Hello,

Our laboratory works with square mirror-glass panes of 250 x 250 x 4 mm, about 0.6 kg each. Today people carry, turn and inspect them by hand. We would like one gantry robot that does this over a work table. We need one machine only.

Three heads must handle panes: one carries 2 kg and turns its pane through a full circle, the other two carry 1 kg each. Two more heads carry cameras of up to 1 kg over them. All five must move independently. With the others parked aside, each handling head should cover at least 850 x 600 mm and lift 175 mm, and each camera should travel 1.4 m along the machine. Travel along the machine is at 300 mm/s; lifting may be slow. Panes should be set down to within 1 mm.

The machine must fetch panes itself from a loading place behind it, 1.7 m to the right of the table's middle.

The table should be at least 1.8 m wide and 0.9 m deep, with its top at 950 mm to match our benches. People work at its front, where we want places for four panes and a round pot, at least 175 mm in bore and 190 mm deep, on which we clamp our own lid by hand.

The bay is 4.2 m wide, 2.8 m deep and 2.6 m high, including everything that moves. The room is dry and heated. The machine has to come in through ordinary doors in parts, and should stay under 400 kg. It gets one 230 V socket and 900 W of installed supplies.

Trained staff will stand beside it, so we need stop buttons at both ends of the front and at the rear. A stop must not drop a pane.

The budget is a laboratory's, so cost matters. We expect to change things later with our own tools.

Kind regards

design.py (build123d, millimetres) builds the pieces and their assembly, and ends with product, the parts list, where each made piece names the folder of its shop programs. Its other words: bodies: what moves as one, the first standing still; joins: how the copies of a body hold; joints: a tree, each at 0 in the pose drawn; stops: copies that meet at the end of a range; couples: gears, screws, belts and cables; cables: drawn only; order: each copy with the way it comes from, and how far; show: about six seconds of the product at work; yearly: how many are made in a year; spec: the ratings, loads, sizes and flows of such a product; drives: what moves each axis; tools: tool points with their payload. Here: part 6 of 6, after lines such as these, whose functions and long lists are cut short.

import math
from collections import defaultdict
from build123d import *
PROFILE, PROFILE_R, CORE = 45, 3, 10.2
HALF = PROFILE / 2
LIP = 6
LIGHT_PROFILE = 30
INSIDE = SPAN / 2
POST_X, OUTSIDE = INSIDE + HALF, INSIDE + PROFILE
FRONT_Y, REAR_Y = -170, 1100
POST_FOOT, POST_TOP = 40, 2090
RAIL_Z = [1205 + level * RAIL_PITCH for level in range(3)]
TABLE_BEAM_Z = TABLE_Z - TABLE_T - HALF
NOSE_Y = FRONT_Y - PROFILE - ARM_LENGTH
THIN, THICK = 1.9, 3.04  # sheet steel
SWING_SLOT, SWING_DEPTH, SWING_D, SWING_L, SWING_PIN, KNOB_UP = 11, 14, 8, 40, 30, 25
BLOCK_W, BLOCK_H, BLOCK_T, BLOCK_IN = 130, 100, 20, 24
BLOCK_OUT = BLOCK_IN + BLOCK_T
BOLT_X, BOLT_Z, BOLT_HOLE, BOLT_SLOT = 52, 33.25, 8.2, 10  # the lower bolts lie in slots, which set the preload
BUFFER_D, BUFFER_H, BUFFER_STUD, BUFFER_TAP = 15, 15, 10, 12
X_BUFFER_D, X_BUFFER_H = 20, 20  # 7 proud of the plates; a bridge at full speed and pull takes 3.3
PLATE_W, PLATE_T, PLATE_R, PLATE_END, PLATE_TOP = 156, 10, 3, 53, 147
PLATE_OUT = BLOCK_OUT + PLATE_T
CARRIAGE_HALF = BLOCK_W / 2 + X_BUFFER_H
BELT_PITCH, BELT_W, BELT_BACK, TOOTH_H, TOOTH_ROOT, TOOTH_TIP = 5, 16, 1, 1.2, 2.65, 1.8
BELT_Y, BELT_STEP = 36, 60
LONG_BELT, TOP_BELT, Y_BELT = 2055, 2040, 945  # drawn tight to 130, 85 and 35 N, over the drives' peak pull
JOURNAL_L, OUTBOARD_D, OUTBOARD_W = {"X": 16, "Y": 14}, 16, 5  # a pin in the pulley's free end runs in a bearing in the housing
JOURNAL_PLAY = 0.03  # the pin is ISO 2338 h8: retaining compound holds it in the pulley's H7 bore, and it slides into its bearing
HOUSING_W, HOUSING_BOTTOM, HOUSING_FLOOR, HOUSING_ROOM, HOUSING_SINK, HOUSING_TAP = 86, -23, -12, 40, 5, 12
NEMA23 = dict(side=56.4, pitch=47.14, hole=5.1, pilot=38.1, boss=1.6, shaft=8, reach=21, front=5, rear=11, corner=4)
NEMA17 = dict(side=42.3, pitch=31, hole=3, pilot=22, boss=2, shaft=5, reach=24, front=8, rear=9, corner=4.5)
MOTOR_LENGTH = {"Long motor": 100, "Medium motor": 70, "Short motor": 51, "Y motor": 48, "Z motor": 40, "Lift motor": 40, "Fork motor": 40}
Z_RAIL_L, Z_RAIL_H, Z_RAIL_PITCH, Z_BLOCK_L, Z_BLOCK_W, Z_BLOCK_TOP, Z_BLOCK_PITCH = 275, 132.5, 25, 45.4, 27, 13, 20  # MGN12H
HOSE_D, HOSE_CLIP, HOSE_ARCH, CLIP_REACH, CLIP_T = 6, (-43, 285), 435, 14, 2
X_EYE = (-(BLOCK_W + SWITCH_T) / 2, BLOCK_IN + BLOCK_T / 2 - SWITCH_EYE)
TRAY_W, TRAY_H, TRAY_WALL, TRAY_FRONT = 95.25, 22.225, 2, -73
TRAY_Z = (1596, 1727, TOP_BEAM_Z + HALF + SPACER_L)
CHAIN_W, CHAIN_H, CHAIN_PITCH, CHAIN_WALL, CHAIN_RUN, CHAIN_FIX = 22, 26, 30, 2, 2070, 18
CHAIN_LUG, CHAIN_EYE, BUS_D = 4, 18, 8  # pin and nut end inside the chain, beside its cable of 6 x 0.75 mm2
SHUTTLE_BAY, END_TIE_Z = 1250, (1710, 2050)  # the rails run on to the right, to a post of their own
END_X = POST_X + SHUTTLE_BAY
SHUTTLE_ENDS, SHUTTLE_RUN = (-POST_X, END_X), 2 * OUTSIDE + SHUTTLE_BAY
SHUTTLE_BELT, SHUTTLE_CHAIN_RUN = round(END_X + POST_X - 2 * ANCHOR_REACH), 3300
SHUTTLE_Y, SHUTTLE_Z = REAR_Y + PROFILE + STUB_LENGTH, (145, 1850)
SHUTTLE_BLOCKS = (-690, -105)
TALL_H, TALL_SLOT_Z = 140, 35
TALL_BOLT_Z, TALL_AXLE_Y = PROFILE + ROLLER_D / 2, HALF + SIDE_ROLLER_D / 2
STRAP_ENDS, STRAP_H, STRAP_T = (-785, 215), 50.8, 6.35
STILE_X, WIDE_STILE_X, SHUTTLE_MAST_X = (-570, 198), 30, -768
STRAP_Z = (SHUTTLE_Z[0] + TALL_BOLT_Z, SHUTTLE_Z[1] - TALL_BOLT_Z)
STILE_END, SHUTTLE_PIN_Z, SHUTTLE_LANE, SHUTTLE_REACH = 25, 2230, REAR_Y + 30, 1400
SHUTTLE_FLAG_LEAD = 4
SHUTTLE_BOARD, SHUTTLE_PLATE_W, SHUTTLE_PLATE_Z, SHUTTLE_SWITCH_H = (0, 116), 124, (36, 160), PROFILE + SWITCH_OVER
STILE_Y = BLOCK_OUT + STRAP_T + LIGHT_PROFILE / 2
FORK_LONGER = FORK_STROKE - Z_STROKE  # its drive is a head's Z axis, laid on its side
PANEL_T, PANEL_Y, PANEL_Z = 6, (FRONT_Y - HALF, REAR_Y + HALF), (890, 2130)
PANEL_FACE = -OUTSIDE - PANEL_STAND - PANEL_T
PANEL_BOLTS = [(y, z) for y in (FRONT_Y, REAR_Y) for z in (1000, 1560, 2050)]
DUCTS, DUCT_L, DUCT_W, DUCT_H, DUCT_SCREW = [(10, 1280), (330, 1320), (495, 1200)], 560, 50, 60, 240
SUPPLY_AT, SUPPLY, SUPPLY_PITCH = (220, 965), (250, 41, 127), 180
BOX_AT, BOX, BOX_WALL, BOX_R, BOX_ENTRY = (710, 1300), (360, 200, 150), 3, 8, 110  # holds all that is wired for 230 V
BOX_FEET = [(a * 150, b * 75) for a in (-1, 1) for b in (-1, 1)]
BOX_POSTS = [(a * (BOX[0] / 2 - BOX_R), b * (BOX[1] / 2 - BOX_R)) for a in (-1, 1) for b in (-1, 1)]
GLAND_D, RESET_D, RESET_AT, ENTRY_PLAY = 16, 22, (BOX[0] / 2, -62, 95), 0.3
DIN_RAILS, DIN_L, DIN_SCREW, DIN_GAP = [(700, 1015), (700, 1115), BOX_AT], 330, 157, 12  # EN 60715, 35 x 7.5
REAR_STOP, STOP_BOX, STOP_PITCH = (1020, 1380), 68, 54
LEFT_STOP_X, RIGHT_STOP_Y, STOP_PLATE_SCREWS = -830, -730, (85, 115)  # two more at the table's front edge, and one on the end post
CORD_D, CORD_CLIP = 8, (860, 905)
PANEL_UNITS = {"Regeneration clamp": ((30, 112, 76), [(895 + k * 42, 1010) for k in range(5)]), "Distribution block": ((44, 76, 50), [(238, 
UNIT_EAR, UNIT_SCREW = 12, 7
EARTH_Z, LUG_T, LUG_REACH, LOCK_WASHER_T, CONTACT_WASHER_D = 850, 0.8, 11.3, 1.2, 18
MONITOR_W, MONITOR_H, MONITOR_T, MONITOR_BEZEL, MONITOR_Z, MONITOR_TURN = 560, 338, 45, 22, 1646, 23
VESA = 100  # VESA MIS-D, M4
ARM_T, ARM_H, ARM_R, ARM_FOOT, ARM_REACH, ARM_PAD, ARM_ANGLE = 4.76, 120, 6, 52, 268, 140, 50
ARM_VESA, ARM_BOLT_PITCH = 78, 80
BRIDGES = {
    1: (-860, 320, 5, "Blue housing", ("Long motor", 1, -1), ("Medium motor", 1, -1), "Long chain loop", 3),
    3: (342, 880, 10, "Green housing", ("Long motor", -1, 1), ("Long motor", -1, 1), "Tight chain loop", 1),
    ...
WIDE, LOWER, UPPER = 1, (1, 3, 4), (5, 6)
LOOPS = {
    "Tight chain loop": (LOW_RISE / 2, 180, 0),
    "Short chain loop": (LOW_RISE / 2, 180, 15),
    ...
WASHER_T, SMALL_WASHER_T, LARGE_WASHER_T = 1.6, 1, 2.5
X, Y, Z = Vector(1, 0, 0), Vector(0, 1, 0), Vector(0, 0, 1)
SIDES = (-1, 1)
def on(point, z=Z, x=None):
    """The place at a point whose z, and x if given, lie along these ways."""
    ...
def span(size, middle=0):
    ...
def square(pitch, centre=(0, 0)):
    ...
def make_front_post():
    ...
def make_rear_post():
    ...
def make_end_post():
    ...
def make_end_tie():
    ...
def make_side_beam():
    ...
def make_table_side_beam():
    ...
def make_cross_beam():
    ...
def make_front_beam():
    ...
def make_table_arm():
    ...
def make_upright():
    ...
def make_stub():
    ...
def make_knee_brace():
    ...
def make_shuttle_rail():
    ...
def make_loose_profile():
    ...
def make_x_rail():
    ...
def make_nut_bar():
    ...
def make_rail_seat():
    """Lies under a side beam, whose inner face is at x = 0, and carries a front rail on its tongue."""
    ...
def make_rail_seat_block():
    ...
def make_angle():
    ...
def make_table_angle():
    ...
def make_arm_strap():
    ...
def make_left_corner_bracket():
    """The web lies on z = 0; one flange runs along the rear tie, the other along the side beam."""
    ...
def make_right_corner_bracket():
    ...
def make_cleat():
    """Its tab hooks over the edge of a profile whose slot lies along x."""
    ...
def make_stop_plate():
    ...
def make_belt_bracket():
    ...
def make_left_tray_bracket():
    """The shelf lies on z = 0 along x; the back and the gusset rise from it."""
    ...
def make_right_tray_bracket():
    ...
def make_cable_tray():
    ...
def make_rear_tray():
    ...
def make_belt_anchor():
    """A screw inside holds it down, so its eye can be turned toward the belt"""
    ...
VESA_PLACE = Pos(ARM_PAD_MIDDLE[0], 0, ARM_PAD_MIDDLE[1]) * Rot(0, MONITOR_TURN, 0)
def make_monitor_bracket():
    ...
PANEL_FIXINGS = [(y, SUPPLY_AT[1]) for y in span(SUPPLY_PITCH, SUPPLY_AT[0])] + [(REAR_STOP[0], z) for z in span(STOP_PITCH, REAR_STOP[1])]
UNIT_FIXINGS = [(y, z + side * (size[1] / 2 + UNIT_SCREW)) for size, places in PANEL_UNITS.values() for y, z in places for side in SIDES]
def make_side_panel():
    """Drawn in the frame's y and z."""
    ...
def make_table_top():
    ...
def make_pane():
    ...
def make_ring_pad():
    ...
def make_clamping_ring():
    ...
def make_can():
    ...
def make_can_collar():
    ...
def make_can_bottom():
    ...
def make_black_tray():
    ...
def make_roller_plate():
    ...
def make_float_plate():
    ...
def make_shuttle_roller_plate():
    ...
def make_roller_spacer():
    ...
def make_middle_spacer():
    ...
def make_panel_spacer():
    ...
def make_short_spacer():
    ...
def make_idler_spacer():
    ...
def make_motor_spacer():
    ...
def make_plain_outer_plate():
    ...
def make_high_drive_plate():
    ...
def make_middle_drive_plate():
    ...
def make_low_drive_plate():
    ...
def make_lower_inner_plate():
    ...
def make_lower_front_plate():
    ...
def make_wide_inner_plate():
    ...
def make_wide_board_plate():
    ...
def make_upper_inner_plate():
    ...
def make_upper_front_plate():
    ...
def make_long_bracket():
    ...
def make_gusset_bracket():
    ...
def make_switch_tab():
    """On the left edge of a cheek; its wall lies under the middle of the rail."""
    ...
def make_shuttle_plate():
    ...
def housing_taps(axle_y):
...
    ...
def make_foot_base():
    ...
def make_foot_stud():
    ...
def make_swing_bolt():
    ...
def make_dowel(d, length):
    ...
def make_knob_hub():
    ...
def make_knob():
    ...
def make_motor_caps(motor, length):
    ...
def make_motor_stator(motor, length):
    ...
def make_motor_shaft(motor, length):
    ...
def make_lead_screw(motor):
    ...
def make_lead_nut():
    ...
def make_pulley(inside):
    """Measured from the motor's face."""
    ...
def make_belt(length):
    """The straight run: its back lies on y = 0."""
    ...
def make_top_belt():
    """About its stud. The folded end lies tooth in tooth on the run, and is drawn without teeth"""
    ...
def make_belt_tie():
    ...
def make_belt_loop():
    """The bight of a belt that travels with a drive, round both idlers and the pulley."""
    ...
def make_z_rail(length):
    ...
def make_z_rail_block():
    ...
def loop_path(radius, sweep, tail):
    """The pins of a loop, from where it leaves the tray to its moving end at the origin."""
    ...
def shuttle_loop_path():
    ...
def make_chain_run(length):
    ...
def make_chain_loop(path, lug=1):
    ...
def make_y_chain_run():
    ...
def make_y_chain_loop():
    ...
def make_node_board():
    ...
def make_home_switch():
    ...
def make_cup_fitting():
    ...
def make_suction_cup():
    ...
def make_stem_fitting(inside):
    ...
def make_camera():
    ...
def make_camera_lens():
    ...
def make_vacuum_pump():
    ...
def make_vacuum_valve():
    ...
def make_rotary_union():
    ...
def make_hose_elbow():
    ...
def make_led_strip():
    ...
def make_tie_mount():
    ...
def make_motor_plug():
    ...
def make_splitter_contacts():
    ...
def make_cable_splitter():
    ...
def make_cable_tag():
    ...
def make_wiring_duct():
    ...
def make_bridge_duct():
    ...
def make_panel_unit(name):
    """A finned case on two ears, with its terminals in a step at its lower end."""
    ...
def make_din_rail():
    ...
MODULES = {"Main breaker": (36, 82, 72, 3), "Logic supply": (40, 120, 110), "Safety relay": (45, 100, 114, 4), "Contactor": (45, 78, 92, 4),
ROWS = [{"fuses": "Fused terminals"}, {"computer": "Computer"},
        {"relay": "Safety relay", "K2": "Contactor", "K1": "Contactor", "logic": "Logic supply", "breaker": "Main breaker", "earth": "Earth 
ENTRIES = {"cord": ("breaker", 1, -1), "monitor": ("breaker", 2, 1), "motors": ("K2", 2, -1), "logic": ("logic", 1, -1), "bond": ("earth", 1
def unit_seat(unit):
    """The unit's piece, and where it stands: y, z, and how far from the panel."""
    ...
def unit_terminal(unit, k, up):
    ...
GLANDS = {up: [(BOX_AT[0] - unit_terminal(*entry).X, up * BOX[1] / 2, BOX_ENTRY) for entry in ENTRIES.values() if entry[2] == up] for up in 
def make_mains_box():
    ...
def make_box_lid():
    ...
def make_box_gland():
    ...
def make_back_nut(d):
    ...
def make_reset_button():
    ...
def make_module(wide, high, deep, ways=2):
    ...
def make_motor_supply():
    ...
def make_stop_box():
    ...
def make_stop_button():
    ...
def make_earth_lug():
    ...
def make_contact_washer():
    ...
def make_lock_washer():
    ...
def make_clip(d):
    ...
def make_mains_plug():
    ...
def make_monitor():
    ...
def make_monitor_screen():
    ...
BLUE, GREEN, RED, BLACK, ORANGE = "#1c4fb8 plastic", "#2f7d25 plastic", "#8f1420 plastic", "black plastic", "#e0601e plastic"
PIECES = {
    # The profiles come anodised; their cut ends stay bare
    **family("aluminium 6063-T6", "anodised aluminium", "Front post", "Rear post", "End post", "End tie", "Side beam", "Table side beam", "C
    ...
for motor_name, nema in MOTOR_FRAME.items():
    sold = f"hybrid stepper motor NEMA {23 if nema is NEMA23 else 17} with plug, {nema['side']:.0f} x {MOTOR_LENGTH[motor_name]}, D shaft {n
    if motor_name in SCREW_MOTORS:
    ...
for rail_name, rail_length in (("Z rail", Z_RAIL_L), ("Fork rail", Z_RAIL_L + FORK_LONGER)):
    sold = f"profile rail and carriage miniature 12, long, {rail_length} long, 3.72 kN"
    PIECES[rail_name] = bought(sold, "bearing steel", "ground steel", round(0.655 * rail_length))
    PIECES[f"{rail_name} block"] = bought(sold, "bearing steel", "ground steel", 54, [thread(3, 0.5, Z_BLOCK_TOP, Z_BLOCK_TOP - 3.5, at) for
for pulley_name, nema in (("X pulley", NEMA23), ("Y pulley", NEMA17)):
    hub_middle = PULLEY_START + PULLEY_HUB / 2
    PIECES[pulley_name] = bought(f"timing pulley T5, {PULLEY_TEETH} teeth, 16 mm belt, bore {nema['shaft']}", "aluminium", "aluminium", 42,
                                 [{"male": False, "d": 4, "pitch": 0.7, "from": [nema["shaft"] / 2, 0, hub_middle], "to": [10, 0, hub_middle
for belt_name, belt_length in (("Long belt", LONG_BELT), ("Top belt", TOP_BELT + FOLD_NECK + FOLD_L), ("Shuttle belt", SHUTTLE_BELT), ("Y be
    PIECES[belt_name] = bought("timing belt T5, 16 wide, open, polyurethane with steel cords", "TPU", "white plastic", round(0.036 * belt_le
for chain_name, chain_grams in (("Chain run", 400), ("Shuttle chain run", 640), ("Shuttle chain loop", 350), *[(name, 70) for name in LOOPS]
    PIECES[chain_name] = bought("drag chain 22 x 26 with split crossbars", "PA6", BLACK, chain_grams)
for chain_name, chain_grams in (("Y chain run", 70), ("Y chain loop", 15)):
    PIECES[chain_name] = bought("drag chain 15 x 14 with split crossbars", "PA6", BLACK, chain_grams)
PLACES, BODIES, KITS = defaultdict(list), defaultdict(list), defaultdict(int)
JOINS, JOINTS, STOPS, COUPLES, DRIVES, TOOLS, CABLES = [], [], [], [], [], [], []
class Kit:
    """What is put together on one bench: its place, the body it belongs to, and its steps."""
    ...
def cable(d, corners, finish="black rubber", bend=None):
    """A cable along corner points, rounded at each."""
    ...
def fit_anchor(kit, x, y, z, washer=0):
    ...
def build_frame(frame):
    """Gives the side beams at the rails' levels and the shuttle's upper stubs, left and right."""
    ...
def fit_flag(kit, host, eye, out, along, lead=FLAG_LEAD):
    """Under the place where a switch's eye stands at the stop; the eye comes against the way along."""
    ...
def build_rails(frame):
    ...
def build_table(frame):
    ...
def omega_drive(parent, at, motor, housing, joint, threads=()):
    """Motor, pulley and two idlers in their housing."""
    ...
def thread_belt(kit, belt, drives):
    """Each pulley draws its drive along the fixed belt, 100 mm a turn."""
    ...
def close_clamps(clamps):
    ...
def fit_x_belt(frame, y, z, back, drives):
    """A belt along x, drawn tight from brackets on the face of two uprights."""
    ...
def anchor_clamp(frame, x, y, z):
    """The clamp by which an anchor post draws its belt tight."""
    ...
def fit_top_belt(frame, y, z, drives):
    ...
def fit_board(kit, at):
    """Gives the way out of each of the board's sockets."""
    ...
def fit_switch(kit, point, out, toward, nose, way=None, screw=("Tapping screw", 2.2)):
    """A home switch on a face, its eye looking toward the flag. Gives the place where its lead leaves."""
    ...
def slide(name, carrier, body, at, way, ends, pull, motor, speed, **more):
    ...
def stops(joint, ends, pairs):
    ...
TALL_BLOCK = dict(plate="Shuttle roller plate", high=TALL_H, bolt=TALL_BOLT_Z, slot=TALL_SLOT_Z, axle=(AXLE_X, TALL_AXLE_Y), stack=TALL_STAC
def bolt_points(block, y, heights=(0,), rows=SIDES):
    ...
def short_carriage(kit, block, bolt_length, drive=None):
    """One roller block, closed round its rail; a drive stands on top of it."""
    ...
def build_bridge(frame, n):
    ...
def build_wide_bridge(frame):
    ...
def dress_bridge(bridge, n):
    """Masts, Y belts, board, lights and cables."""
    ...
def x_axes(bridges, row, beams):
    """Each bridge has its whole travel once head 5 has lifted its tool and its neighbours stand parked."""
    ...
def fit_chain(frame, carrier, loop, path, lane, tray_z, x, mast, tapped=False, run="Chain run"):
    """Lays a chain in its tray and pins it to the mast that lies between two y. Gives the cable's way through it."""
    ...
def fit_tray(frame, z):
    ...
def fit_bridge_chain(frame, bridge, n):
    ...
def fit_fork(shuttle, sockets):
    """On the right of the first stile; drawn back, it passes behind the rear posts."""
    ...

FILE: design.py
def build_shuttle(frame, stubs):
    """Each rail comes from behind with its blocks on it, and is bolted to its stubs; the uprights then join the two."""
    high = SHUTTLE_Z[1]
    for z, strap in zip(SHUTTLE_Z, STRAP_Z):
        unit = frame.aside("shuttle rail", Pos(0, SHUTTLE_Y, z))
        rail = unit.put("Shuttle rail")[0]
        lead, _ = blocks = [unit.seen_from(Pos(x, 0, 0), "shuttle") for x in SHUTTLE_BLOCKS]
        drive = None
        if z == high:
            fit_flag(unit, rail, (CARRIAGE_HALF - INSIDE + X_EYE[0], -X_EYE[1], PROFILE), Z, X, SHUTTLE_FLAG_LEAD)
            drive = omega_drive(lead, on((0, 0, TALL_H / 2 - HOUSING_BOTTOM), Z, -X), "Medium motor", "Shuttle housing", "X7", housing_taps(TALL_AXLE_Y))
        for block in blocks:
            short_carriage(block, TALL_BLOCK, 110, drive if block is lead else None)
        bar = unit.aside("strap", Pos(0, BLOCK_OUT, strap - z), "shuttle")
        bar.put("Shuttle strap", [on((0, STRAP_T, 0), -Y)])
        bar.screw("Cap screw", 6, 45, [(x, 0, 0) for x in STILE_BOLTS], -Y)
        unit.fit(bar, Y)
        if drive:
            lead.put("Shuttle plate", [on((0, PLATE_OUT, 0), -Y)], Y)
        for block in blocks:
            for row in SIDES:
                under = STRAP_T if z + row * TALL_BOLT_Z == strap else PLATE_T if drive and block is lead else 0
                block.stack("Flange nut M8", bolt_points(TALL_BLOCK, BLOCK_OUT + under, rows=[row]), Y)
        frame.fit(unit, Y)
        unit = frame.seen_from(Pos(0, SHUTTLE_Y, z))
        unit.stack("Washer M12", [(x, HALF, HALF) for x in SHUTTLE_ENDS], Y)
        unit.stack("Rail bolt", [(x, HALF + LARGE_WASHER_T, HALF) for x in SHUTTLE_ENDS], Y, 75)
    shuttle = frame.seen_from(Pos(0, SHUTTLE_Y, 0), "shuttle")
    lead, _ = blocks = [shuttle.seen_from(Pos(x, 0, high)) for x in SHUTTLE_BLOCKS]
    buffers = [block.stack("Carriage buffer", [(side * BLOCK_W / 2, -BLOCK_IN - BLOCK_T / 2, HALF)], X * side, 20)[0] for block, side in zip(blocks, SIDES)]
    back = STILE_Y + LIGHT_PROFILE / 2
    for piece, xs in (("Shuttle mast", [SHUTTLE_MAST_X]), ("Shuttle stile", STILE_X), ("Wide stile", [WIDE_STILE_X])):
        shuttle.put(piece, [on((x, STILE_Y, 0), -X, Z) for x in xs], Y)
    shuttle.stack("Lock nut M6", [(x, back, z) for x in STILE_BOLTS for z in STRAP_Z], Y)
    sockets = fit_board(lead, on((SHUTTLE_BOARD[0], PLATE_OUT, SHUTTLE_BOARD[1]), Y, -X))
    switch = fit_switch(lead, (-BLOCK_W / 2, -BLOCK_IN - BLOCK_T / 2, SHUTTLE_SWITCH_H), -X, -Z, Y)
    fit_fork(shuttle, sockets)
    y, z, clamps = SHUTTLE_Y - BELT_Y, drive.at.position.Z, []
    for x in SHUTTLE_ENDS:
        fit_anchor(frame, x, y, high + PROFILE)
        clamps.append(anchor_clamp(frame, x, y, z))
    thread_belt(frame, frame.lay("Shuttle belt", on((SHUTTLE_BAY / 2, y, z - BELT_W / 2), Z, -X)), [drive])
    close_clamps(clamps)
    reach = [x - side * (HALF + CARRIAGE_HALF) - block for side, x, block in zip(SIDES, SHUTTLE_ENDS, SHUTTLE_BLOCKS)]
    slide("X7", "frame", "shuttle", lead.at.position, X, reach, drive.pull, drive.motor, 300)
    stops("X7", reach, zip(buffers, stubs))
    frame.put("Rear tray", [Pos(0, REAR_Y, POST_TOP)], Z)
    frame.stack("Tray bolt", [(x, REAR_Y, POST_TOP + TRAY_WALL) for x in (POST_X, *SHUTTLE_ENDS)], Z)
    way = fit_chain(frame, shuttle, "Shuttle chain loop", shuttle_loop_path(), SHUTTLE_LANE, POST_TOP, SHUTTLE_MAST_X, (SHUTTLE_Y + back - LIGHT_PROFILE, SHUTTLE_Y + back), run="Shuttle chain run")
    motor, over = drive.leads - lead.at.position, SHUTTLE_PLATE_Z[1] + 25
    cable(5, sockets["motor b"] + lead.route((60, 92, over), (60, motor.Y, motor.Z), motor + X * (NEMA23["side"] / 2)))
    cable(2.5, sockets["switch a"] + lead.route((-BOLT_X, 90, over), *[(X_EYE[0], -PLATE_OUT, h) for h in (over, SHUTTLE_SWITCH_H)]) + switch, "red plastic")
    return way + lead.route((-130, -60, SHUTTLE_PIN_Z - high - 40), (-22, 20, over + 60), (-22, 92, over + 10)) + sockets["in"][::-1]


# ---- electrics


def fit_earth_stud(frame):
    """Washer and nut both cut through the post's anodising. Gives the wire's way into the lug."""
    stud = frame.seen_from(on((-OUTSIDE, FRONT_Y, EARTH_Z), -X, -Z))
    stud.slot_nuts(5, [(0, 0, 0)], Z, X, "Earthing nut")
    for piece, height in (("Contact washer", 0), ("Earth lug", WASHER_T), ("Lock washer", WASHER_T + LUG_T)):
        stud.stack(piece, [(0, 0, height)], Z)
    stud.screw("Button screw", 5, 16, [(0, 0, WASHER_T + LUG_T + LOCK_WASHER_T)], Z)
    return stud.route(*[(reach, 0, WASHER_T + 2.1) for reach in (PROFILE, LUG_REACH)])


def put_stop(kit, at, way):
    kit.step([kit.lay("Stop box", at), kit.lay("Emergency stop button", at)], way)


def fit_stops(frame):
    """One stop button on the end post, and two in series at the front, whose cables lie in the profiles' slots. Gives the way from the side panel to the first of these."""
    for at in (on((LEFT_STOP_X, NOSE_Y - HALF, TABLE_BEAM_Z), -Y, -X), on((OUTSIDE, RIGHT_STOP_Y, TABLE_BEAM_Z), X, Y), on((END_X + HALF, REAR_Y, REAR_STOP[1]), X, -Z)):
        seat = frame.seen_from(at)
        seat.slot_nuts(5, [(x, 0, 0) for x in STOP_PLATE_SCREWS], Z, X)
        station = seat.aside("stop station")
        station.put("Stop plate")
        put_stop(station, on((0, 0, THICK), Z, Y), Z)
        station.screw("Button screw", 4, 8, [(x, 0, 0) for x in span(STOP_PITCH)], -Z)
        seat.fit(station, Z)
        seat.screw("Button screw", 5, 12, [(x, 0, THICK) for x in STOP_PLATE_SCREWS], Z)
    under, slot = TABLE_BEAM_Z - STOP_BOX / 2, HALF - LIP - 3

    def drop(x, y):
        return [(x, y, under), (x, y, under - 25), (x, NOSE_Y, under - 25), (x, NOSE_Y, TABLE_BEAM_Z - slot)]

    cable(5, frame.route(*drop(LEFT_STOP_X + 12, NOSE_Y - 50), (INSIDE, NOSE_Y, TABLE_BEAM_Z - slot), *drop(OUTSIDE + 28, RIGHT_STOP_Y)[2::-1]), ORANGE)
    beside_arm = [(x, y, TABLE_BEAM_Z) for x, y in ((-OUTSIDE - 25, -640), (-POST_X - slot, -590), (-POST_X - slot, -350), (PANEL_FACE - 14, -260))]
    return frame.route(*drop(LEFT_STOP_X - 12, NOSE_Y - 50), (-OUTSIDE - 25, NOSE_Y, TABLE_BEAM_Z - slot), *beside_arm)[::-1]


def fit_mains_box(panel, at):
    box = panel.aside("mains box", at)
    box.put("Mains box")
    for out, points, piece, nut in [*[(Y * up, points, "Box gland", "Gland nut") for up, points in GLANDS.items()], (X, [RESET_AT], "Reset button", "Button nut")]:
        box.stack(piece, points, out)
        box.stack(nut, [Vector(point) - out * BOX_WALL for point in points], -out)
    panel.fit(box, -X)
    panel.seen_from(at).screw("Button screw", 4, 10, [(*foot, BOX_WALL) for foot in BOX_FEET], Z)

def build_panel(frame, feeds):
    for y, z in PANEL_BOLTS:
        frame.slot_nuts(8, [(-OUTSIDE, y, z)], -X, Z)
    frame.stack("Panel spacer", [(-OUTSIDE, *at) for at in PANEL_BOLTS], -X)
    panel = frame.aside("panel")
    panel.put("Side panel", [on((PANEL_FACE, 0, 0), X)])

    def out(depth, y, z):
        return PANEL_FACE - depth, y, z

    def place(y, z, depth=0):
        return on(out(depth, y, z), -X, -Y)

    panel.put("Wiring duct", [place(*at) for at in DUCTS], -X)
    panel.screw("Button screw", 4, 10, [out(2, y, z + side * DUCT_SCREW) for y, z in DUCTS for side in SIDES], -X)
    panel.put("Motor supply", [place(*SUPPLY_AT)], -X)
    put_stop(panel, place(*REAR_STOP), -X)
    panel.screw("Button screw", 4, 10, [out(-PANEL_T, *at) for at in PANEL_FIXINGS], X)
    for piece, (_, places) in PANEL_UNITS.items():
        panel.put(piece, [place(*at) for at in places], -X)
    panel.screw("Button screw", 4, 10, [out(2, *at) for at in UNIT_FIXINGS], -X)
    panel.put("Cord clip", [place(*CORD_CLIP)], -X)
    panel.screw("Button screw", 4, 10, [out(CLIP_T, *CORD_CLIP)], -X)
    fit_mains_box(panel, place(*BOX_AT))
    for (middle, z), row in zip(DIN_RAILS, ROWS):
        rail, seats = panel.aside("mounting rail"), [unit_seat(unit) for unit in row]
        floor = seats[0][1].Z
        bar = rail.put("Mounting rail", [place(middle, z, floor)])
        for piece, seat in seats:
            JOINS.append([*rail.put(piece, [place(*seat)], -X), *bar, "snap"])
        panel.fit(rail, -X, BOX[2] + 10)
        panel.screw("Button screw", 4, 12 if floor else 10, [out(floor + 1, middle + side * DIN_SCREW, z) for side in SIDES], -X)
    frame.fit(panel, -X)
    frame.stack("Washer M8", [out(0, *at) for at in PANEL_BOLTS], -X)
    frame.screw("Cap screw", 8, 40, [out(WASHER_T, *at) for at in PANEL_BOLTS], -X)
    lid = frame.seen_from(place(*BOX_AT, BOX[2]))
    lid.put("Box lid", way=Z)
    lid.screw("Button screw", 4, 12, [(*at, BOX_WALL) for at in BOX_POSTS], Z)

    def mouth(unit, k, up, depth=135):
        """The way out of one terminal of a unit."""
        y, z, floor = unit_terminal(unit, k, up)
        return frame.route(out(floor, y, z), out(depth, y, z))

    def gland(name, beyond):
        """A point on the axis of one of the mains box's glands, this far outside the wall."""
        up = ENTRIES[name][2]
        return frame.route(out(BOX_ENTRY, unit_terminal(*ENTRIES[name]).X, BOX_AT[1] + up * (BOX[1] / 2 + beyond)))

    def leaving(name, beyond=60):
        return mouth(*ENTRIES[name], BOX_ENTRY) + gland(name, beyond)

    def supply(depth, rise):
        y, z = SUPPLY_AT[0] - SUPPLY[0] / 2 + 9, SUPPLY_AT[1]
        return frame.route(out(depth, y, z), out(depth, y, z + rise))

    def step_of(piece, k=0, across=0):
        """The way out of a terminal in the step of a unit on the panel."""
        (_, high, deep), places = PANEL_UNITS[piece]
        return frame.route(*[out(depth, places[k][0] + across, places[k][1] + (UNIT_EAR - high) / 2) for depth in (deep / 2, deep + 15)])

    earth = "#9acd32 plastic"
    plug = Vector(out(120, CORD_CLIP[0] - 500, 18.5))
    frame.put("Mains plug", [on(plug, -Y)], Z)
    clip = Vector(out(CORD_D / 2 + CLIP_T, CORD_CLIP[0] - CLIP_REACH, CORD_CLIP[1]))
    cable(CORD_D, frame.route(plug, plug + Y * 330, clip - Z * 300, clip + Z * 80) + leaving("cord")[::-1], bend=35)
    cable(7, mouth("breaker", 1, 1) + mouth("K1", 3, 1)[::-1], "grey rubber")
    cable(7, mouth("K1", 3, -1) + mouth("K2", 2, 1)[::-1], "grey rubber")
    cable(7, leaving("motors") + supply(110, 130)[::-1], "grey rubber")
    cable(6, mouth("breaker", 0, 1, 115) + mouth("logic", 0, 1, 115)[::-1], "grey rubber")
    cable(2.4, gland("cord", -15) + mouth("earth", 0, -1, 90)[::-1], earth)
    cable(2.4, gland("motors", -15) + frame.route(out(140, *BOX_AT)) + mouth("earth", 1, 1, 140)[::-1], earth)
    cable(2.4, mouth("earth", 0, 1, 100) + mouth("logic", 1, 1, 100)[::-1], earth)
    bond = leaving("bond")
    cable(4.5, bond + frame.route(*[out(BOX_ENTRY, y, EARTH_Z - PROFILE) for y in (bond[0][1].Y, FRONT_Y)]) + fit_earth_stud(frame), earth)
    for k in range(4):  # two wires for each pole
        cable(4, supply(25 + 16 * k, 60 + 22 * k) + frame.route(out(45 + 16 * k, 170, 1000 + 6 * k)) + step_of("Distribution block", 0, 4 * k - 19)[::-1], ORANGE, bend=40)
    for k in range(len(feeds)):  # to each motor fuse, and from each logic fuse into its cable
        fuse, depth = mouth("fuses", 2 * k, 1, 75), 70 + 4 * k
        cable(3, step_of("Distribution block", 0, 4 * k - 1) + frame.route(out(depth, 380, 1005 + 5 * k), out(depth, 545, 1062), out(75, fuse[0][1].Y - 10, 1062)) + fuse[::-1], ORANGE, bend=35)
        logic, feed = mouth("fuses", 2 * k + 1, -1, 52), mouth("fuses", 2 * k, -1, 52)
        cable(2.5, logic + frame.route(*[out(22, way[0][1].Y, DIN_RAILS[0][1] - 70) for way in (logic, feed)]) + feed[::-1], "red plastic")
    for k in range(len(BRIDGES)):
        fuse, clamp = mouth("fuses", 2 * k, -1, 66), step_of("Regeneration clamp", k)
        cable(3.5, fuse + frame.route(out(66, fuse[0][1].Y, 930 - 5 * k), out(91, clamp[0][1].Y - 20, 930 - 5 * k)) + clamp[::-1], "light grey plastic", bend=30)
    cable(5, leaving("logic") + mouth("fuses", 13, 1, BOX_ENTRY)[::-1], "red plastic")
    cable(4, mouth("logic", 0, -1) + mouth("relay", 3, -1)[::-1], "red plastic")
    cable(4, mouth("fuses", 12, 1, 80) + mouth("computer", 1, -1, 80)[::-1], "red plastic")
    cable(4, mouth("computer", 0, -1, 80) + mouth("fuses", 1, 1, 80)[::-1], "grey rubber")
    for k, contactor, depth in ((3, "K2", 110), (2, "K1", 142)):
        cable(4, mouth("relay", k, 1, depth) + mouth(contactor, 0, 1, depth)[::-1], ORANGE)
    reset = frame.seen_from(place(*BOX_AT) * Pos(RESET_AT))
    cable(3, reset.route((-25, 0, 0), (-50, 0, 0), (-50, 0, 30)) + mouth("relay", 1, -1, 125)[::-1], ORANGE)
    y, z = REAR_STOP
    cable(5, leaving("rear stop") + frame.route(out(25, y, z + 80), out(25, y, z + STOP_BOX / 2)), ORANGE)
    lane, bed, edge, slot = REAR_Y - 32, POST_TOP + TRAY_WALL + 3, END_X + HALF, END_X + HALF - LIP - 3
    over = [out(25, y + 14, z + STOP_BOX / 2), out(25, y + 14, z + 75), out(10, lane, z + 140), out(10, lane, PANEL_Z[1] + 15), (-POST_X, lane, PANEL_Z[1] + 15), (60 - POST_X, lane, bed)]
    down = [(edge + 25, lane, bed), (edge + 25, REAR_Y, bed - 55), (slot, REAR_Y, bed - 105), (slot, REAR_Y, z + 90), (edge + 28, REAR_Y, z + 60), (edge + 28, REAR_Y, z + STOP_BOX / 2)]
    cable(5, frame.route(*over, *down), ORANGE)  # on to the end post's button, through the rear tray and the post's slot
    front = leaving("front stops")
    cable(5, front + frame.route(out(BOX_ENTRY, front[0][1].Y, TABLE_BEAM_Z), out(14, SUPPLY_AT[0], TABLE_BEAM_Z)) + fit_stops(frame), ORANGE)
    for k, way in enumerate(feeds):
        start, tray = mouth("fuses", 2 * k, -1, 85), way[0][1]
        depth, duct = (24 + 9 * (k // 2), DUCTS[0][0] + 10 * (k % 2) - 5) if k < len(BRIDGES) else (30, DUCTS[2][0])
        low = PANEL_Z[0] - 10 * (k % 2)
        cable(BUS_D, start + frame.route(out(85, start[0][1].Y, low), out(depth, duct, low), out(depth, duct, TRAY_Z[0] - 30), out(depth, tray.Y, tray.Z)) + way)

    arm = frame.seen_from(on((-OUTSIDE, FRONT_Y - HALF, MONITOR_Z), -Y))
    arm.slot_nuts(8, [(HALF, h, 0) for h in span(ARM_BOLT_PITCH)], Z, Y)
    arm.put("Monitor bracket", way=Z)
    arm.screw("Cap screw", 8, 16, [(HALF, h, ARM_T) for h in span(ARM_BOLT_PITCH)], Z)
    screen = arm.seen_from(VESA_PLACE * Pos(0, 0, ARM_T))
    screen.step([screen.lay("Monitor"), screen.lay("Monitor screen")], Z)
    screen.screw("Cap screw", 4, 12, [(*at, -ARM_T) for at in square(VESA)], -Z)
    for x, sag, unit in ((-30, 1260, mouth("computer", 0, 1, 85) + frame.route(out(85, DUCTS[2][0], DIN_RAILS[1][1] + 40))), (30, 1330, leaving("monitor", 110))):
        hang = frame.route((-880, FRONT_Y - 80, sag), (-980, FRONT_Y - 50, sag), (-1000, FRONT_Y - 45, 1510), out(110, FRONT_Y - 45, 1510))
        cable(7, screen.route((x, -75, 0), (x, -75, -35)) + hang + unit[::-1], bend=55)


def build_machine():
    frame = Kit("machine")
    beams = build_frame(frame)
    build_table(frame)
    build_rails(frame)
    bridges = {n: build_wide_bridge(frame) if n == WIDE else build_bridge(frame, n) for n in BRIDGES}
    for n, bridge in bridges.items():
        dress_bridge(bridge, n)
    x_axes(bridges, LOWER, [beams[side, 1] for side in SIDES])
    x_axes(bridges, UPPER, [beams[side, 2] for side in SIDES])
    runs = defaultdict(list)
    for bridge in bridges.values():
        for rear, drive in enumerate(bridge.drives):
            runs[rear, round(drive.at.position.Z)].append(drive)
    for (rear, z), drives in runs.items():
        y = drives[0].point(Y * BELT_Y).Y
        if rear or z < RAIL_Z[1]:
            fit_x_belt(frame, y, z, drives[0].way(-Y), drives)
        else:
            fit_top_belt(frame, y, z, drives)
    feeds = []
    for z, row in zip(TRAY_Z, (LOWER, (), UPPER)):
        fit_tray(frame, z)
        feeds += [fit_bridge_chain(frame, bridges[n], n) for n in row]
    build_panel(frame, [*feeds, build_shuttle(frame, [beams[side, "stub"] for side in SIDES])])
    return frame.steps


def copies(piece, shape):
    return [at * shape for at in PLACES[piece]]


ORDER = build_machine()

if __name__ == "__main__":
    assembly = Compound(children=[
        *copies("Front post", make_front_post()),  # Front post
        *copies("Rear post", make_rear_post()),  # Rear post
        *copies("End post", make_end_post()),  # End post
        *copies("End tie", make_end_tie()),  # End tie
        *copies("Side beam", make_side_beam()),  # Side beam
        *copies("Table side beam", make_table_side_beam()),  # Table side beam
        *copies("Cross beam", make_cross_beam()),  # Cross beam
        *copies("Front beam", make_front_beam()),  # Front beam
        *copies("Table arm", make_table_arm()),  # Table arm
        *copies("Upright", make_upright()),  # Upright
        *copies("Stub", make_stub()),  # Stub
        *copies("Knee brace", make_knee_brace()),  # Knee brace
        *copies("Shuttle rail", make_shuttle_rail()),  # Shuttle rail
        *copies("Shuttle stile", make_shuttle_stile()),  # Shuttle stile
        *copies("Wide stile", make_wide_stile()),  # Wide stile
        *copies("Shuttle mast", make_shuttle_mast()),  # Shuttle mast
        *copies("Light bar", make_light_bar()),  # Light bar
        *copies("Tool column", make_tool_column()),  # Tool column
        *copies("Loose profile", make_loose_profile()),  # Loose profile
        *copies("Cable tray", make_cable_tray()),  # Cable tray
        *copies("Rear tray", make_rear_tray()),  # Rear tray
        *copies("Y tray", make_y_tray()),  # Y tray
        *copies("Low mast", make_low_mast()),  # Low mast
        *copies("High mast", make_high_mast()),  # High mast
        *copies("Tie mast", make_tie_mast()),  # Tie mast
        *copies("Tie bar", make_tie_bar()),  # Tie bar
        *copies("Shuttle strap", make_shuttle_strap()),  # Shuttle strap
        *copies("Tool stem", make_tool_stem()),  # Tool stem
        *copies("Deck bar", make_deck_bar()),  # Deck bar
        *copies("Rail seat block", make_rail_seat_block()),  # Rail seat block
        *copies("Roller spacer", make_roller_spacer()),  # Roller spacer
        *copies("Middle spacer", make_middle_spacer()),  # Middle spacer
        *copies("Short spacer", make_short_spacer()),  # Short spacer
        *copies("Panel spacer", make_panel_spacer()),  # Panel spacer
        *copies("Idler spacer", make_idler_spacer()),  # Idler spacer
        *copies("X motor plate", make_x_motor_plate()),  # X motor plate
        *copies("Y motor plate", make_y_motor_plate()),  # Y motor plate
        *copies("Belt clamp", make_belt_clamp()),  # Belt clamp
        *copies("Motor spacer", make_motor_spacer()),  # Motor spacer
        *copies("Spindle", make_spindle()),  # Spindle
        *copies("Ribbed gripper", make_ribbed_gripper()),  # Ribbed gripper
        *copies("Stay rod", make_stay_rod()),  # Stay rod
        *copies("Column foot", make_column_foot()),  # Column foot
        *copies("Column gusset", make_column_gusset()),  # Column gusset
        *copies("Fork beam", make_fork_beam()),  # Fork beam
        *copies("Pane fork", make_pane_fork()),  # Pane fork
        *copies("Deck post", make_deck_post()),  # Deck post
        *copies("Drum", make_drum()),  # Drum
        *copies("X rail", make_x_rail()),  # X rail
        *copies("Y tube", make_y_tube()),  # Y tube
        *copies("Rail seat", make_rail_seat()),  # Rail seat
        *copies("Nut bar", make_nut_bar()),  # Nut bar
        *copies("Angle", make_angle()),  # Angle
        *copies("Table angle", make_table_angle()),  # Table angle
        *copies("Belt bracket", make_belt_bracket()),  # Belt bracket
        *copies("Left tray bracket", make_left_tray_bracket()),  # Left tray bracket
        *copies("Right tray bracket", make_right_tray_bracket()),  # Right tray bracket
        *copies("Clamp cover", make_clamp_cover()),  # Clamp cover
        *copies("Arm strap", make_arm_strap()),  # Arm strap
        *copies("Left corner bracket", make_left_corner_bracket()),  # Left corner bracket
        *copies("Right corner bracket", make_right_corner_bracket()),  # Right corner bracket
        *copies("Cleat", make_cleat()),  # Cleat
        *copies("Stop plate", make_stop_plate()),  # Stop plate
        *copies("Home flag", make_home_flag()),  # Home flag
        *copies("Long bracket", make_long_bracket()),  # Long bracket
        *copies("Gusset bracket", make_gusset_bracket()),  # Gusset bracket
        *copies("Stay bracket", make_stay_bracket()),  # Stay bracket
        *copies("Monitor bracket", make_monitor_bracket()),  # Monitor bracket
        *copies("Black tray", make_black_tray()),  # Black tray
        *copies("Can collar", make_can_collar()),  # Can collar
        *copies("Can bottom", make_can_bottom()),  # Can bottom
        *copies("Roller plate", make_roller_plate()),  # Roller plate
        *copies("Float plate", make_float_plate()),  # Float plate
        *copies("Shuttle roller plate", make_shuttle_roller_plate()),  # Shuttle roller plate
        *copies("Plain outer plate", make_plain_outer_plate()),  # Plain outer plate
        *copies("High drive plate", make_high_drive_plate()),  # High drive plate
        *copies("Middle drive plate", make_middle_drive_plate()),  # Middle drive plate
        *copies("Low drive plate", make_low_drive_plate()),  # Low drive plate
        *copies("Lower inner plate", make_lower_inner_plate()),  # Lower inner plate
        *copies("Lower front plate", make_lower_front_plate()),  # Lower front plate
        *copies("Wide inner plate", make_wide_inner_plate()),  # Wide inner plate
        *copies("Wide board plate", make_wide_board_plate()),  # Wide board plate
        *copies("Upper inner plate", make_upper_inner_plate()),  # Upper inner plate
        *copies("Upper front plate", make_upper_front_plate()),  # Upper front plate
        *copies("Shuttle plate", make_shuttle_plate()),  # Shuttle plate
        *copies("Head plate", make_head_plate()),  # Head plate
        *copies("Tall head plate", make_tall_head_plate()),  # Tall head plate
        *copies("Light yoke", make_light_yoke()),  # Light yoke
        *copies("Side panel", make_side_panel()),  # Side panel
        *copies("Wide side plate", make_wide_side_plate()),  # Wide side plate
        *copies("Crown", make_crown()),  # Crown
        *copies("Lower deck", make_lower_deck()),  # Lower deck
        *copies("Upper deck", make_upper_deck()),  # Upper deck
        *copies("Drum disc", make_drum_disc()),  # Drum disc
        *copies("Table top", make_table_top()),  # Table top
        *copies("Ring pad", make_ring_pad()),  # Ring pad
        *copies("Vee seat", make_vee_seat()),  # Vee seat
        *copies("Vee cap", make_vee_cap()),  # Vee cap
        *copies("Duct cap", make_duct_cap()),  # Duct cap
        *copies("Vee jaw", make_vee_jaw()),  # Vee jaw
        *copies("Front ledge jaw", make_front_ledge_jaw()),  # Front ledge jaw
        *copies("Rear ledge jaw", make_rear_ledge_jaw()),  # Rear ledge jaw
        *copies("Z foot", make_z_foot()),  # Z foot
        *copies("Truck sole", make_truck_sole()),  # Truck sole
        *copies("Pinion", make_pinion()),  # Pinion
        *copies("Crown knee", make_crown_knee()),  # Crown knee
        *copies("Lift stop", make_lift_stop()),  # Lift stop
        *copies("Z slider", make_z_slider()),  # Z slider
        *copies("Rod slider", make_rod_slider()),  # Rod slider
        *copies("Column slider", make_column_slider()),  # Column slider
        *copies("Sole truck", make_sole_truck()),  # Sole truck
        *copies("Helical wheel", make_helical_wheel()),  # Helical wheel
        *copies("Red switch tab", make_switch_tab()),  # Red switch tab
        *copies("Blue switch tab", make_switch_tab()),  # Blue switch tab
        *copies("Fork slider", make_fork_slider()),  # Fork slider
        *copies("Fork foot", make_z_foot()),  # Fork foot
        *copies("Fork bracket", make_z_bracket()),  # Fork bracket
        *copies("Belt anchor", make_belt_anchor()),  # Belt anchor
        *copies("Cranked stem", make_cranked_stem()),  # Cranked stem
        *copies("Clamping ring", make_clamping_ring()),  # Clamping ring
        *copies("Can", make_can()),  # Can
        *copies("Blue housing", make_drive_housing()),  # Blue housing
        *copies("Green housing", make_drive_housing()),  # Green housing
        *copies("Shuttle housing", make_shuttle_housing()),  # Shuttle housing
        *copies("Z bracket", make_z_bracket()),  # Z bracket
        *copies("Upper truck", make_truck()),  # Upper truck
        *copies("Lower truck", make_truck()),  # Lower truck
        *copies("Node board", make_node_board()),  # Node board
        *copies("Pane", make_pane()),  # Pane
        *copies("Central bolt", make_central_bolt()),  # Central bolt
        *copies("Tray bolt", make_button_screw(12, 25)),  # Tray bolt
        *copies("Rail bolt", make_button_screw(12, 70)),  # Rail bolt
        *copies("Hammer nut M5", make_hammer_nut(5)),  # Hammer nut M5
        *copies("Hammer nut M8", make_hammer_nut(8)),  # Hammer nut M8
        *copies("Earthing nut M5", make_hammer_nut(5)),  # Earthing nut M5
        *copies("Setting nut M8", make_nut(8, flange=17.9)),  # Setting nut M8
        *copies("Flange nut M8", make_nut(8, collar=1.2, flange=17.9)),  # Flange nut M8
        *copies("Lock nut M3", make_nut(3, collar=1.6)),  # Lock nut M3
        *copies("Lock nut M4", make_nut(4, collar=1.8)),  # Lock nut M4
        *copies("Lock nut M5", make_nut(5, collar=1.5)),  # Lock nut M5
        *copies("Lock nut M6", make_nut(6, collar=1.8)),  # Lock nut M6
        *copies("Nut M5", make_nut(5)),  # Nut M5
        *copies("Nut M6", make_nut(6)),  # Nut M6
        *copies("Nut M8", make_nut(8)),  # Nut M8
        *copies("Nut M12", make_nut(12)),  # Nut M12
        *copies("Washer M3", make_washer(3)),  # Washer M3
        *copies("Washer M5", make_washer(5)),  # Washer M5
        *copies("Washer M6", make_washer(6)),  # Washer M6
        *copies("Washer M8", make_washer(8)),  # Washer M8
        *copies("Washer M12", make_washer(12)),  # Washer M12
        *copies("Insert M4", make_insert(4)),  # Insert M4
        *copies("Insert M5", make_insert(5)),  # Insert M5
        *copies("Insert M6", make_insert(6)),  # Insert M6
        *copies("Draw spring", make_draw_spring()),  # Draw spring
        *copies("Swing pin", make_dowel(SWING_D, SWING_PIN)),  # Swing pin
        *copies("Roller", make_bearing()),  # Roller
        *copies("Screw bearing", make_bearing()),  # Screw bearing
        *copies("X outboard bearing", make_outboard_bearing(NEMA23["shaft"])),  # X outboard bearing
        *copies("Y outboard bearing", make_outboard_bearing(NEMA17["shaft"])),  # Y outboard bearing
        *copies("X journal", make_dowel(NEMA23["shaft"] - JOURNAL_PLAY, JOURNAL_L["X"])),  # X journal
        *copies("Y journal", make_dowel(NEMA17["shaft"] - JOURNAL_PLAY, JOURNAL_L["Y"])),  # Y journal
        *copies("Side roller", make_side_roller()),  # Side roller
        *copies("Turn outer ring", make_turn_outer_ring()),  # Turn outer ring
        *copies("Turn inner ring", make_turn_inner_ring()),  # Turn inner ring
        *copies("Buffer post 40", make_buffer_post(40)),  # Buffer post 40
        *copies("Buffer post 20", make_buffer_post(20)),  # Buffer post 20
        *copies("Idler", make_idler()),  # Idler
        *copies("Board spacer", make_board_spacer()),  # Board spacer
        *copies("Buffer", make_buffer(BUFFER_D, BUFFER_H, 4)),  # Buffer
        *copies("Carriage buffer", make_buffer(X_BUFFER_D, X_BUFFER_H, 6)),  # Carriage buffer
        *copies("Foot base", make_foot_base()),  # Foot base
        *copies("Foot stud", make_foot_stud()),  # Foot stud
        *copies("Swing bolt", make_swing_bolt()),  # Swing bolt
        *copies("Knob", make_knob()),  # Knob
        *copies("Knob hub", make_knob_hub()),  # Knob hub
        *copies("Home switch", make_home_switch()),  # Home switch
        *copies("Cup fitting", make_cup_fitting()),  # Cup fitting
        *copies("Suction cup", make_suction_cup()),  # Suction cup
        *copies("Hose fitting", make_stem_fitting(4)),  # Hose fitting
        *copies("Cable gland", make_stem_fitting(HOSE_D)),  # Cable gland
        *copies("Hose elbow", make_hose_elbow()),  # Hose elbow
        *copies("Vacuum pump", make_vacuum_pump()),  # Vacuum pump
        *copies("Vacuum valve", make_vacuum_valve()),  # Vacuum valve
        *copies("Rotary union", make_rotary_union()),  # Rotary union
        *copies("Camera", make_camera()),  # Camera
        *copies("Camera lens", make_camera_lens()),  # Camera lens
        *copies("Red LED strip", make_led_strip()),  # Red LED strip
        *copies("Green LED strip", make_led_strip()),  # Green LED strip
        *copies("Tie mount", make_tie_mount()),  # Tie mount
        *copies("Motor plug", make_motor_plug()),  # Motor plug
        *copies("Cable splitter", make_cable_splitter()),  # Cable splitter
        *copies("Splitter contacts", make_splitter_contacts()),  # Splitter contacts
        *copies("Cable tag", make_cable_tag()),  # Cable tag
        *copies("Wiring duct", make_wiring_duct()),  # Wiring duct
        *copies("Bridge duct", make_bridge_duct()),  # Bridge duct
        *copies("Belt tie", make_belt_tie()),  # Belt tie
        *copies("Regeneration clamp", make_panel_unit("Regeneration clamp")),  # Regeneration clamp
        *copies("Distribution block", make_panel_unit("Distribution block")),  # Distribution block
        *copies("Mounting rail", make_din_rail()),  # Mounting rail
        *copies("Motor supply", make_motor_supply()),  # Motor supply
        *copies("Main breaker", make_module(*MODULES["Main breaker"])),  # Main breaker
        *copies("Logic supply", make_module(*MODULES["Logic supply"])),  # Logic supply
        *copies("Safety relay", make_module(*MODULES["Safety relay"])),  # Safety relay
        *copies("Contactor", make_module(*MODULES["Contactor"])),  # Contactor
        *copies("Computer", make_module(*MODULES["Computer"])),  # Computer
        *copies("Fused terminals", make_module(*MODULES["Fused terminals"])),  # Fused terminals
        *copies("Earth terminal", make_module(*MODULES["Earth terminal"])),  # Earth terminal
        *copies("Mains box", make_mains_box()),  # Mains box
        *copies("Box lid", make_box_lid()),  # Box lid
        *copies("Box gland", make_box_gland()),  # Box gland
        *copies("Gland nut", make_back_nut(GLAND_D)),  # Gland nut
        *copies("Reset button", make_reset_button()),  # Reset button
        *copies("Button nut", make_back_nut(RESET_D)),  # Button nut
        *copies("Stop box", make_stop_box()),  # Stop box
        *copies("Emergency stop button", make_stop_button()),  # Emergency stop button
        *copies("Earth lug", make_earth_lug()),  # Earth lug
        *copies("Contact washer", make_contact_washer()),  # Contact washer
        *copies("Lock washer", make_lock_washer()),  # Lock washer
        *copies("Cord clip", make_clip(CORD_D)),  # Cord clip
        *copies("Hose clip", make_clip(HOSE_D)),  # Hose clip
        *copies("Mains plug", make_mains_plug()),  # Mains plug
        *copies("Monitor", make_monitor()),  # Monitor
        *copies("Monitor screen", make_monitor_screen()),  # Monitor screen
        *copies("Long motor shaft", make_motor_shaft(NEMA23, MOTOR_LENGTH["Long motor"])),  # Long motor shaft
        *copies("Long motor caps", make_motor_caps(NEMA23, MOTOR_LENGTH["Long motor"])),  # Long motor caps
        *copies("Long motor stator", make_motor_stator(NEMA23, MOTOR_LENGTH["Long motor"])),  # Long motor stator
        *copies("Medium motor shaft", make_motor_shaft(NEMA23, MOTOR_LENGTH["Medium motor"])),  # Medium motor shaft
        *copies("Medium motor caps", make_motor_caps(NEMA23, MOTOR_LENGTH["Medium motor"])),  # Medium motor caps
        *copies("Medium motor stator", make_motor_stator(NEMA23, MOTOR_LENGTH["Medium motor"])),  # Medium motor stator
        *copies("Short motor shaft", make_motor_shaft(NEMA23, MOTOR_LENGTH["Short motor"])),  # Short motor shaft
        *copies("Short motor caps", make_motor_caps(NEMA23, MOTOR_LENGTH["Short motor"])),  # Short motor caps
        *copies("Short motor stator", make_motor_stator(NEMA23, MOTOR_LENGTH["Short motor"])),  # Short motor stator
        *copies("Y motor shaft", make_motor_shaft(NEMA17, MOTOR_LENGTH["Y motor"])),  # Y motor shaft
        *copies("Y motor caps", make_motor_caps(NEMA17, MOTOR_LENGTH["Y motor"])),  # Y motor caps
        *copies("Y motor stator", make_motor_stator(NEMA17, MOTOR_LENGTH["Y motor"])),  # Y motor stator
        *copies("Lead screw", make_lead_screw("Z motor")),  # Lead screw
        *copies("Lead nut", make_lead_nut()),  # Lead nut
        *copies("Z motor caps", make_motor_caps(NEMA17, MOTOR_LENGTH["Z motor"])),  # Z motor caps
        *copies("Z motor stator", make_motor_stator(NEMA17, MOTOR_LENGTH["Z motor"])),  # Z motor stator
        *copies("Lift screw", make_lead_screw("Lift motor")),  # Lift screw
        *copies("Lift nut", make_lead_nut()),  # Lift nut
        *copies("Lift motor caps", make_motor_caps(NEMA17, MOTOR_LENGTH["Lift motor"])),  # Lift motor caps
        *copies("Lift motor stator", make_motor_stator(NEMA17, MOTOR_LENGTH["Lift motor"])),  # Lift motor stator
        *copies("Fork screw", make_lead_screw("Fork motor")),  # Fork screw
        *copies("Fork nut", make_lead_nut()),  # Fork nut
        *copies("Fork motor caps", make_motor_caps(NEMA17, MOTOR_LENGTH["Fork motor"])),  # Fork motor caps
        *copies("Fork motor stator", make_motor_stator(NEMA17, MOTOR_LENGTH["Fork motor"])),  # Fork motor stator
        *copies("Z rail", make_z_rail(Z_RAIL_L)),  # Z rail
        *copies("Z rail block", make_z_rail_block()),  # Z rail block
        *copies("Fork rail", make_z_rail(Z_RAIL_L + FORK_LONGER)),  # Fork rail
        *copies("Fork rail block", make_z_rail_block()),  # Fork rail block
        *copies("X pulley", make_pulley(NEMA23["shaft"])),  # X pulley
        *copies("Y pulley", make_pulley(NEMA17["shaft"])),  # Y pulley
        *copies("Long belt", make_belt(LONG_BELT)),  # Long belt
        *copies("Top belt", make_top_belt()),  # Top belt
        *copies("Shuttle belt", make_belt(SHUTTLE_BELT)),  # Shuttle belt
        *copies("Y belt", make_belt(Y_BELT)),  # Y belt
        *copies("Belt loop", make_belt_loop()),  # Belt loop
        *copies("Chain run", make_chain_run(CHAIN_RUN)),  # Chain run
        *copies("Shuttle chain run", make_chain_run(SHUTTLE_CHAIN_RUN)),  # Shuttle chain run
        *copies("Shuttle chain loop", make_chain_loop(shuttle_loop_path())),  # Shuttle chain loop

        *copies("Tight chain loop", make_chain_loop(loop_path(*LOOPS["Tight chain loop"]))),  # Tight chain loop
        *copies("Short chain loop", make_chain_loop(loop_path(*LOOPS["Short chain loop"]))),  # Short chain loop
        *copies("Long chain loop", make_chain_loop(loop_path(*LOOPS["Long chain loop"]), lug=-1)),  # Long chain loop
        *copies("Rising chain loop", make_chain_loop(loop_path(*LOOPS["Rising chain loop"]))),  # Rising chain loop
        *copies("Arched chain loop", make_chain_loop(loop_path(*LOOPS["Arched chain loop"]))),  # Arched chain loop
        *copies("Y chain run", make_y_chain_run()),  # Y chain run
        *copies("Y chain loop", make_y_chain_loop()),  # Y chain loop
        *copies("Button screw M4x8", make_button_screw(4, 8)),  # Button screw M4x8
        *copies("Button screw M4x10", make_button_screw(4, 10)),  # Button screw M4x10
        *copies("Button screw M4x12", make_button_screw(4, 12)),  # Button screw M4x12
        *copies("Button screw M4x12, thread lock", make_button_screw(4, 12)),  # Button screw M4x12, thread lock
        *copies("Button screw M4x20, thread lock", make_button_screw(4, 20)),  # Button screw M4x20, thread lock
        *copies("Button screw M5x12", make_button_screw(5, 12)),  # Button screw M5x12
        *copies("Button screw M5x16", make_button_screw(5, 16)),  # Button screw M5x16
        *copies("Button screw M5x20", make_button_screw(5, 20)),  # Button screw M5x20
        *copies("Button screw M5x25", make_button_screw(5, 25)),  # Button screw M5x25
        *copies("Button screw M5x30", make_button_screw(5, 30)),  # Button screw M5x30
        *copies("Button screw M5x35", make_button_screw(5, 35)),  # Button screw M5x35
        *copies("Button screw M6x12", make_button_screw(6, 12)),  # Button screw M6x12
        *copies("Button screw M6x25, thread lock", make_button_screw(6, 25)),  # Button screw M6x25, thread lock
        *copies("Cap screw M2x16", make_cap_screw(2, 16)),  # Cap screw M2x16
        *copies("Cap screw M3x8", make_cap_screw(3, 8)),  # Cap screw M3x8
        *copies("Cap screw M3x10, thread lock", make_cap_screw(3, 10)),  # Cap screw M3x10, thread lock
        *copies("Cap screw M3x12", make_cap_screw(3, 12)),  # Cap screw M3x12
        *copies("Cap screw M3x12, thread lock", make_cap_screw(3, 12)),  # Cap screw M3x12, thread lock
        *copies("Cap screw M3x16", make_cap_screw(3, 16)),  # Cap screw M3x16
        *copies("Cap screw M3x16, thread lock", make_cap_screw(3, 16)),  # Cap screw M3x16, thread lock
        *copies("Cap screw M3x20, thread lock", make_cap_screw(3, 20)),  # Cap screw M3x20, thread lock
        *copies("Cap screw M3x25, thread lock", make_cap_screw(3, 25)),  # Cap screw M3x25, thread lock
        *copies("Cap screw M4x6", make_cap_screw(4, 6)),  # Cap screw M4x6
        *copies("Cap screw M4x12", make_cap_screw(4, 12)),  # Cap screw M4x12
        *copies("Cap screw M4x20, thread lock", make_cap_screw(4, 20)),  # Cap screw M4x20, thread lock
        *copies("Cap screw M4x30", make_cap_screw(4, 30)),  # Cap screw M4x30
        *copies("Cap screw M4x45, thread lock", make_cap_screw(4, 45)),  # Cap screw M4x45, thread lock
        *copies("Cap screw M5x12, thread lock", make_cap_screw(5, 12)),  # Cap screw M5x12, thread lock
        *copies("Cap screw M5x20", make_cap_screw(5, 20)),  # Cap screw M5x20
        *copies("Cap screw M5x20, thread lock", make_cap_screw(5, 20)),  # Cap screw M5x20, thread lock
        *copies("Cap screw M5x25, thread lock", make_cap_screw(5, 25)),  # Cap screw M5x25, thread lock
        *copies("Cap screw M5x30, thread lock", make_cap_screw(5, 30)),  # Cap screw M5x30, thread lock
        *copies("Cap screw M5x35", make_cap_screw(5, 35)),  # Cap screw M5x35
        *copies("Cap screw M5x40", make_cap_screw(5, 40)),  # Cap screw M5x40
        *copies("Cap screw M5x40, thread lock", make_cap_screw(5, 40)),  # Cap screw M5x40, thread lock
        *copies("Cap screw M5x50", make_cap_screw(5, 50)),  # Cap screw M5x50
        *copies("Cap screw M5x55", make_cap_screw(5, 55)),  # Cap screw M5x55
        *copies("Cap screw M5x55, thread lock", make_cap_screw(5, 55)),  # Cap screw M5x55, thread lock
        *copies("Cap screw M5x65", make_cap_screw(5, 65)),  # Cap screw M5x65
        *copies("Cap screw M5x70, thread lock", make_cap_screw(5, 70)),  # Cap screw M5x70, thread lock
        *copies("Cap screw M5x90", make_cap_screw(5, 90)),  # Cap screw M5x90
        *copies("Cap screw M6x25, thread lock", make_cap_screw(6, 25)),  # Cap screw M6x25, thread lock
        *copies("Cap screw M6x40", make_cap_screw(6, 40)),  # Cap screw M6x40
        *copies("Cap screw M6x45", make_cap_screw(6, 45)),  # Cap screw M6x45
        *copies("Cap screw M6x110", make_cap_screw(6, 110)),  # Cap screw M6x110
        *copies("Cap screw M6x110, thread lock", make_cap_screw(6, 110)),  # Cap screw M6x110, thread lock
        *copies("Cap screw M6x150", make_cap_screw(6, 150)),  # Cap screw M6x150
        *copies("Cap screw M6x150, thread lock", make_cap_screw(6, 150)),  # Cap screw M6x150, thread lock
        *copies("Cap screw M8x12", make_cap_screw(8, 12)),  # Cap screw M8x12
        *copies("Cap screw M8x16", make_cap_screw(8, 16)),  # Cap screw M8x16
        *copies("Cap screw M8x20", make_cap_screw(8, 20)),  # Cap screw M8x20
        *copies("Cap screw M8x30", make_cap_screw(8, 30)),  # Cap screw M8x30
        *copies("Cap screw M8x40", make_cap_screw(8, 40)),  # Cap screw M8x40
        *copies("Flange screw M8x110", make_flange_screw(8, 110)),  # Flange screw M8x110
        *copies("Flange screw M8x120", make_flange_screw(8, 120)),  # Flange screw M8x120
        *copies("Flange screw M8x150", make_flange_screw(8, 150)),  # Flange screw M8x150
        *copies("Set screw M4x6, thread lock", make_set_screw(4, 6)),  # Set screw M4x6, thread lock
        *copies("Set screw M4x8, thread lock", make_set_screw(4, 8)),  # Set screw M4x8, thread lock
        *copies("Tapping screw 2.2x16", make_tapping_screw(2.2, 16)),  # Tapping screw 2.2x16
        *copies("Tapping screw 3.5x13", make_tapping_screw(3.5, 13)),  # Tapping screw 3.5x13
        *copies("Tapping screw 3.5x19", make_tapping_screw(3.5, 19)),  # Tapping screw 3.5x19
        *copies("Tapping screw 3.5x32", make_tapping_screw(3.5, 32)),  # Tapping screw 3.5x32
        *copies("Threaded rod M5x135", make_rod(5, 135)),  # Threaded rod M5x135
        *copies("Threaded rod M5x350", make_rod(5, 350)),  # Threaded rod M5x350
        *copies("Threaded rod M6x45", make_rod(6, 45)),  # Threaded rod M6x45
        *copies("Threaded rod M6x50", make_rod(6, 50)),  # Threaded rod M6x50
        *copies("Threaded rod M6x65", make_rod(6, 65)),  # Threaded rod M6x65
        *copies("Threaded rod M6x70", make_rod(6, 70)),  # Threaded rod M6x70
        *copies("Threaded rod M6x90", make_rod(6, 90)),  # Threaded rod M6x90
        *copies("Threaded rod M6x195", make_rod(6, 195)),  # Threaded rod M6x195
        *copies("Threaded rod M8x115", make_rod(8, 115)),  # Threaded rod M8x115
        *copies("Threaded rod M8x135", make_rod(8, 135)),  # Threaded rod M8x135
    ])

# Supply rails
#   230 V, 10 A: plug, gland, main breaker with residual current trip in the mains box; from there the logic supply, the monitor, and through two contactors in series the motor supply.
#   Earth: from the cord to the earth terminal and its rail, and from there to the supplies and to a stud on the frame.
#   Stop: four buttons in series, two channels. The safety relay drops both contactors, and lets the reset button close them only if both mirror contacts show them open.
#   24 V motors, 31 A: the motor supply, which starts softly into the boards' capacitors, the distribution block, and a 6.3 A fuse for each bridge and for the shuttle; behind each bridge's fuse a regeneration clamp.
#     A narrow bridge draws 4.7 A at most. The wide one draws 5.6 A, as it lifts only while it stands in X.
#   24 V logic, 5 A: logic supply, safety relay, computer, a 2 A fuse for each bridge. It stays on in a stop, so a cup keeps its pane. Each node board makes its own 5 V.
# One cable of 6 x 0.75 mm2 for each bridge carries both rails and the computer's RS-485 pair through the X chain to the carriage's board ("in"), and on ("out") through the Y chain to the head's board.
# On the narrow bridges a splitter feeds both boards. In the wide head the cable goes on from the right board to the left one, and from there to the stage's.
#   Carriage board: "motor a" front X motor, "motor b" rear X motor (2.8 A a phase), "switch a" and "switch b" their home switches, which square the bridge, "load" LED strips.
#   Head board: "motor a" Z motor, "motor b" Y motor (2 A a phase), "switch a" Y home, "switch b" Z home, "load" vacuum pump, "gripper" vent valve and vacuum switch, "out" camera.
#   Side boards of the wide head: "motor a" lift motor, "motor b" Y motor, "switch a" Y home (right) and Y end (left), "switch b" lift home, which levels the stage.
#   Stage board: "motor b" turn motor, "switch a" its home switch, "load" vacuum pump, "gripper" vent valve and vacuum switch.
#   Shuttle board: "motor b" X motor, "switch a" its home switch, "motor a" fork motor, "switch b" its home switch; X runs only while the fork is home.
#   All boards are alike, so some sockets stay empty. At rest the X and Y motors get half of their current, and the Z and lift motors none, as their screws lock themselves.
product = {
    "name": "Five-bridge Cartesian gantry robot",
    "yearly": 1,
    "pieces": {name: entry for name, entry in PIECES.items() if name in PLACES},
    "bodies": dict(BODIES),
    "joins": JOINS,
    "joints": JOINTS,  # the bridges share their room; the controller keeps a lowered camera out of the lower bridges' way
    "stops": STOPS,
    "couples": COUPLES,
    "drives": DRIVES,
    "tools": TOOLS,
    "cables": CABLES,  # each is drawn as its sheath, which holds all of its cores
    "order": ORDER,
    "show": [
        {"move": {"Y7": -400, "Y1": 550, "C1": 16, "Y3": -400, "X4": 115, "Y4": -540, "Z5": 178, "Y6": -300}, "seconds": 1.2},
        {"move": {"X1": 210, "X3": 200, "Y3": -650, "Z4": -167, "Y5": -200, "X6": -200}, "seconds": 0.8},
        {"move": {"Z1": -88, "Z3": -170, "Z4": 0, "X5": -300, "Z6": -120}, "seconds": 0.6},
        {"move": {"Z1": 0, "Z3": 0, "Z6": 0}, "seconds": 0.5},
        {"move": {"Y1": -100, "C1": -164, "Y7": 0, "X4": 190, "Y4": 0, "X5": -600}, "seconds": 1.3},
        {"move": {"Z1": -214, "X7": 1300}, "seconds": 1.2},
        {"move": {"Z1": 0, "X7": 1500}, "seconds": 0.6},
        {"move": {**{f"{axis}{n}": 0 for axis in "XY" for n in BRIDGES}, "C1": 0, "X7": 0}, "seconds": 1.6},
    ],
    "spec": {"grams": 300000, "volts": 230, "watts": 900},
}
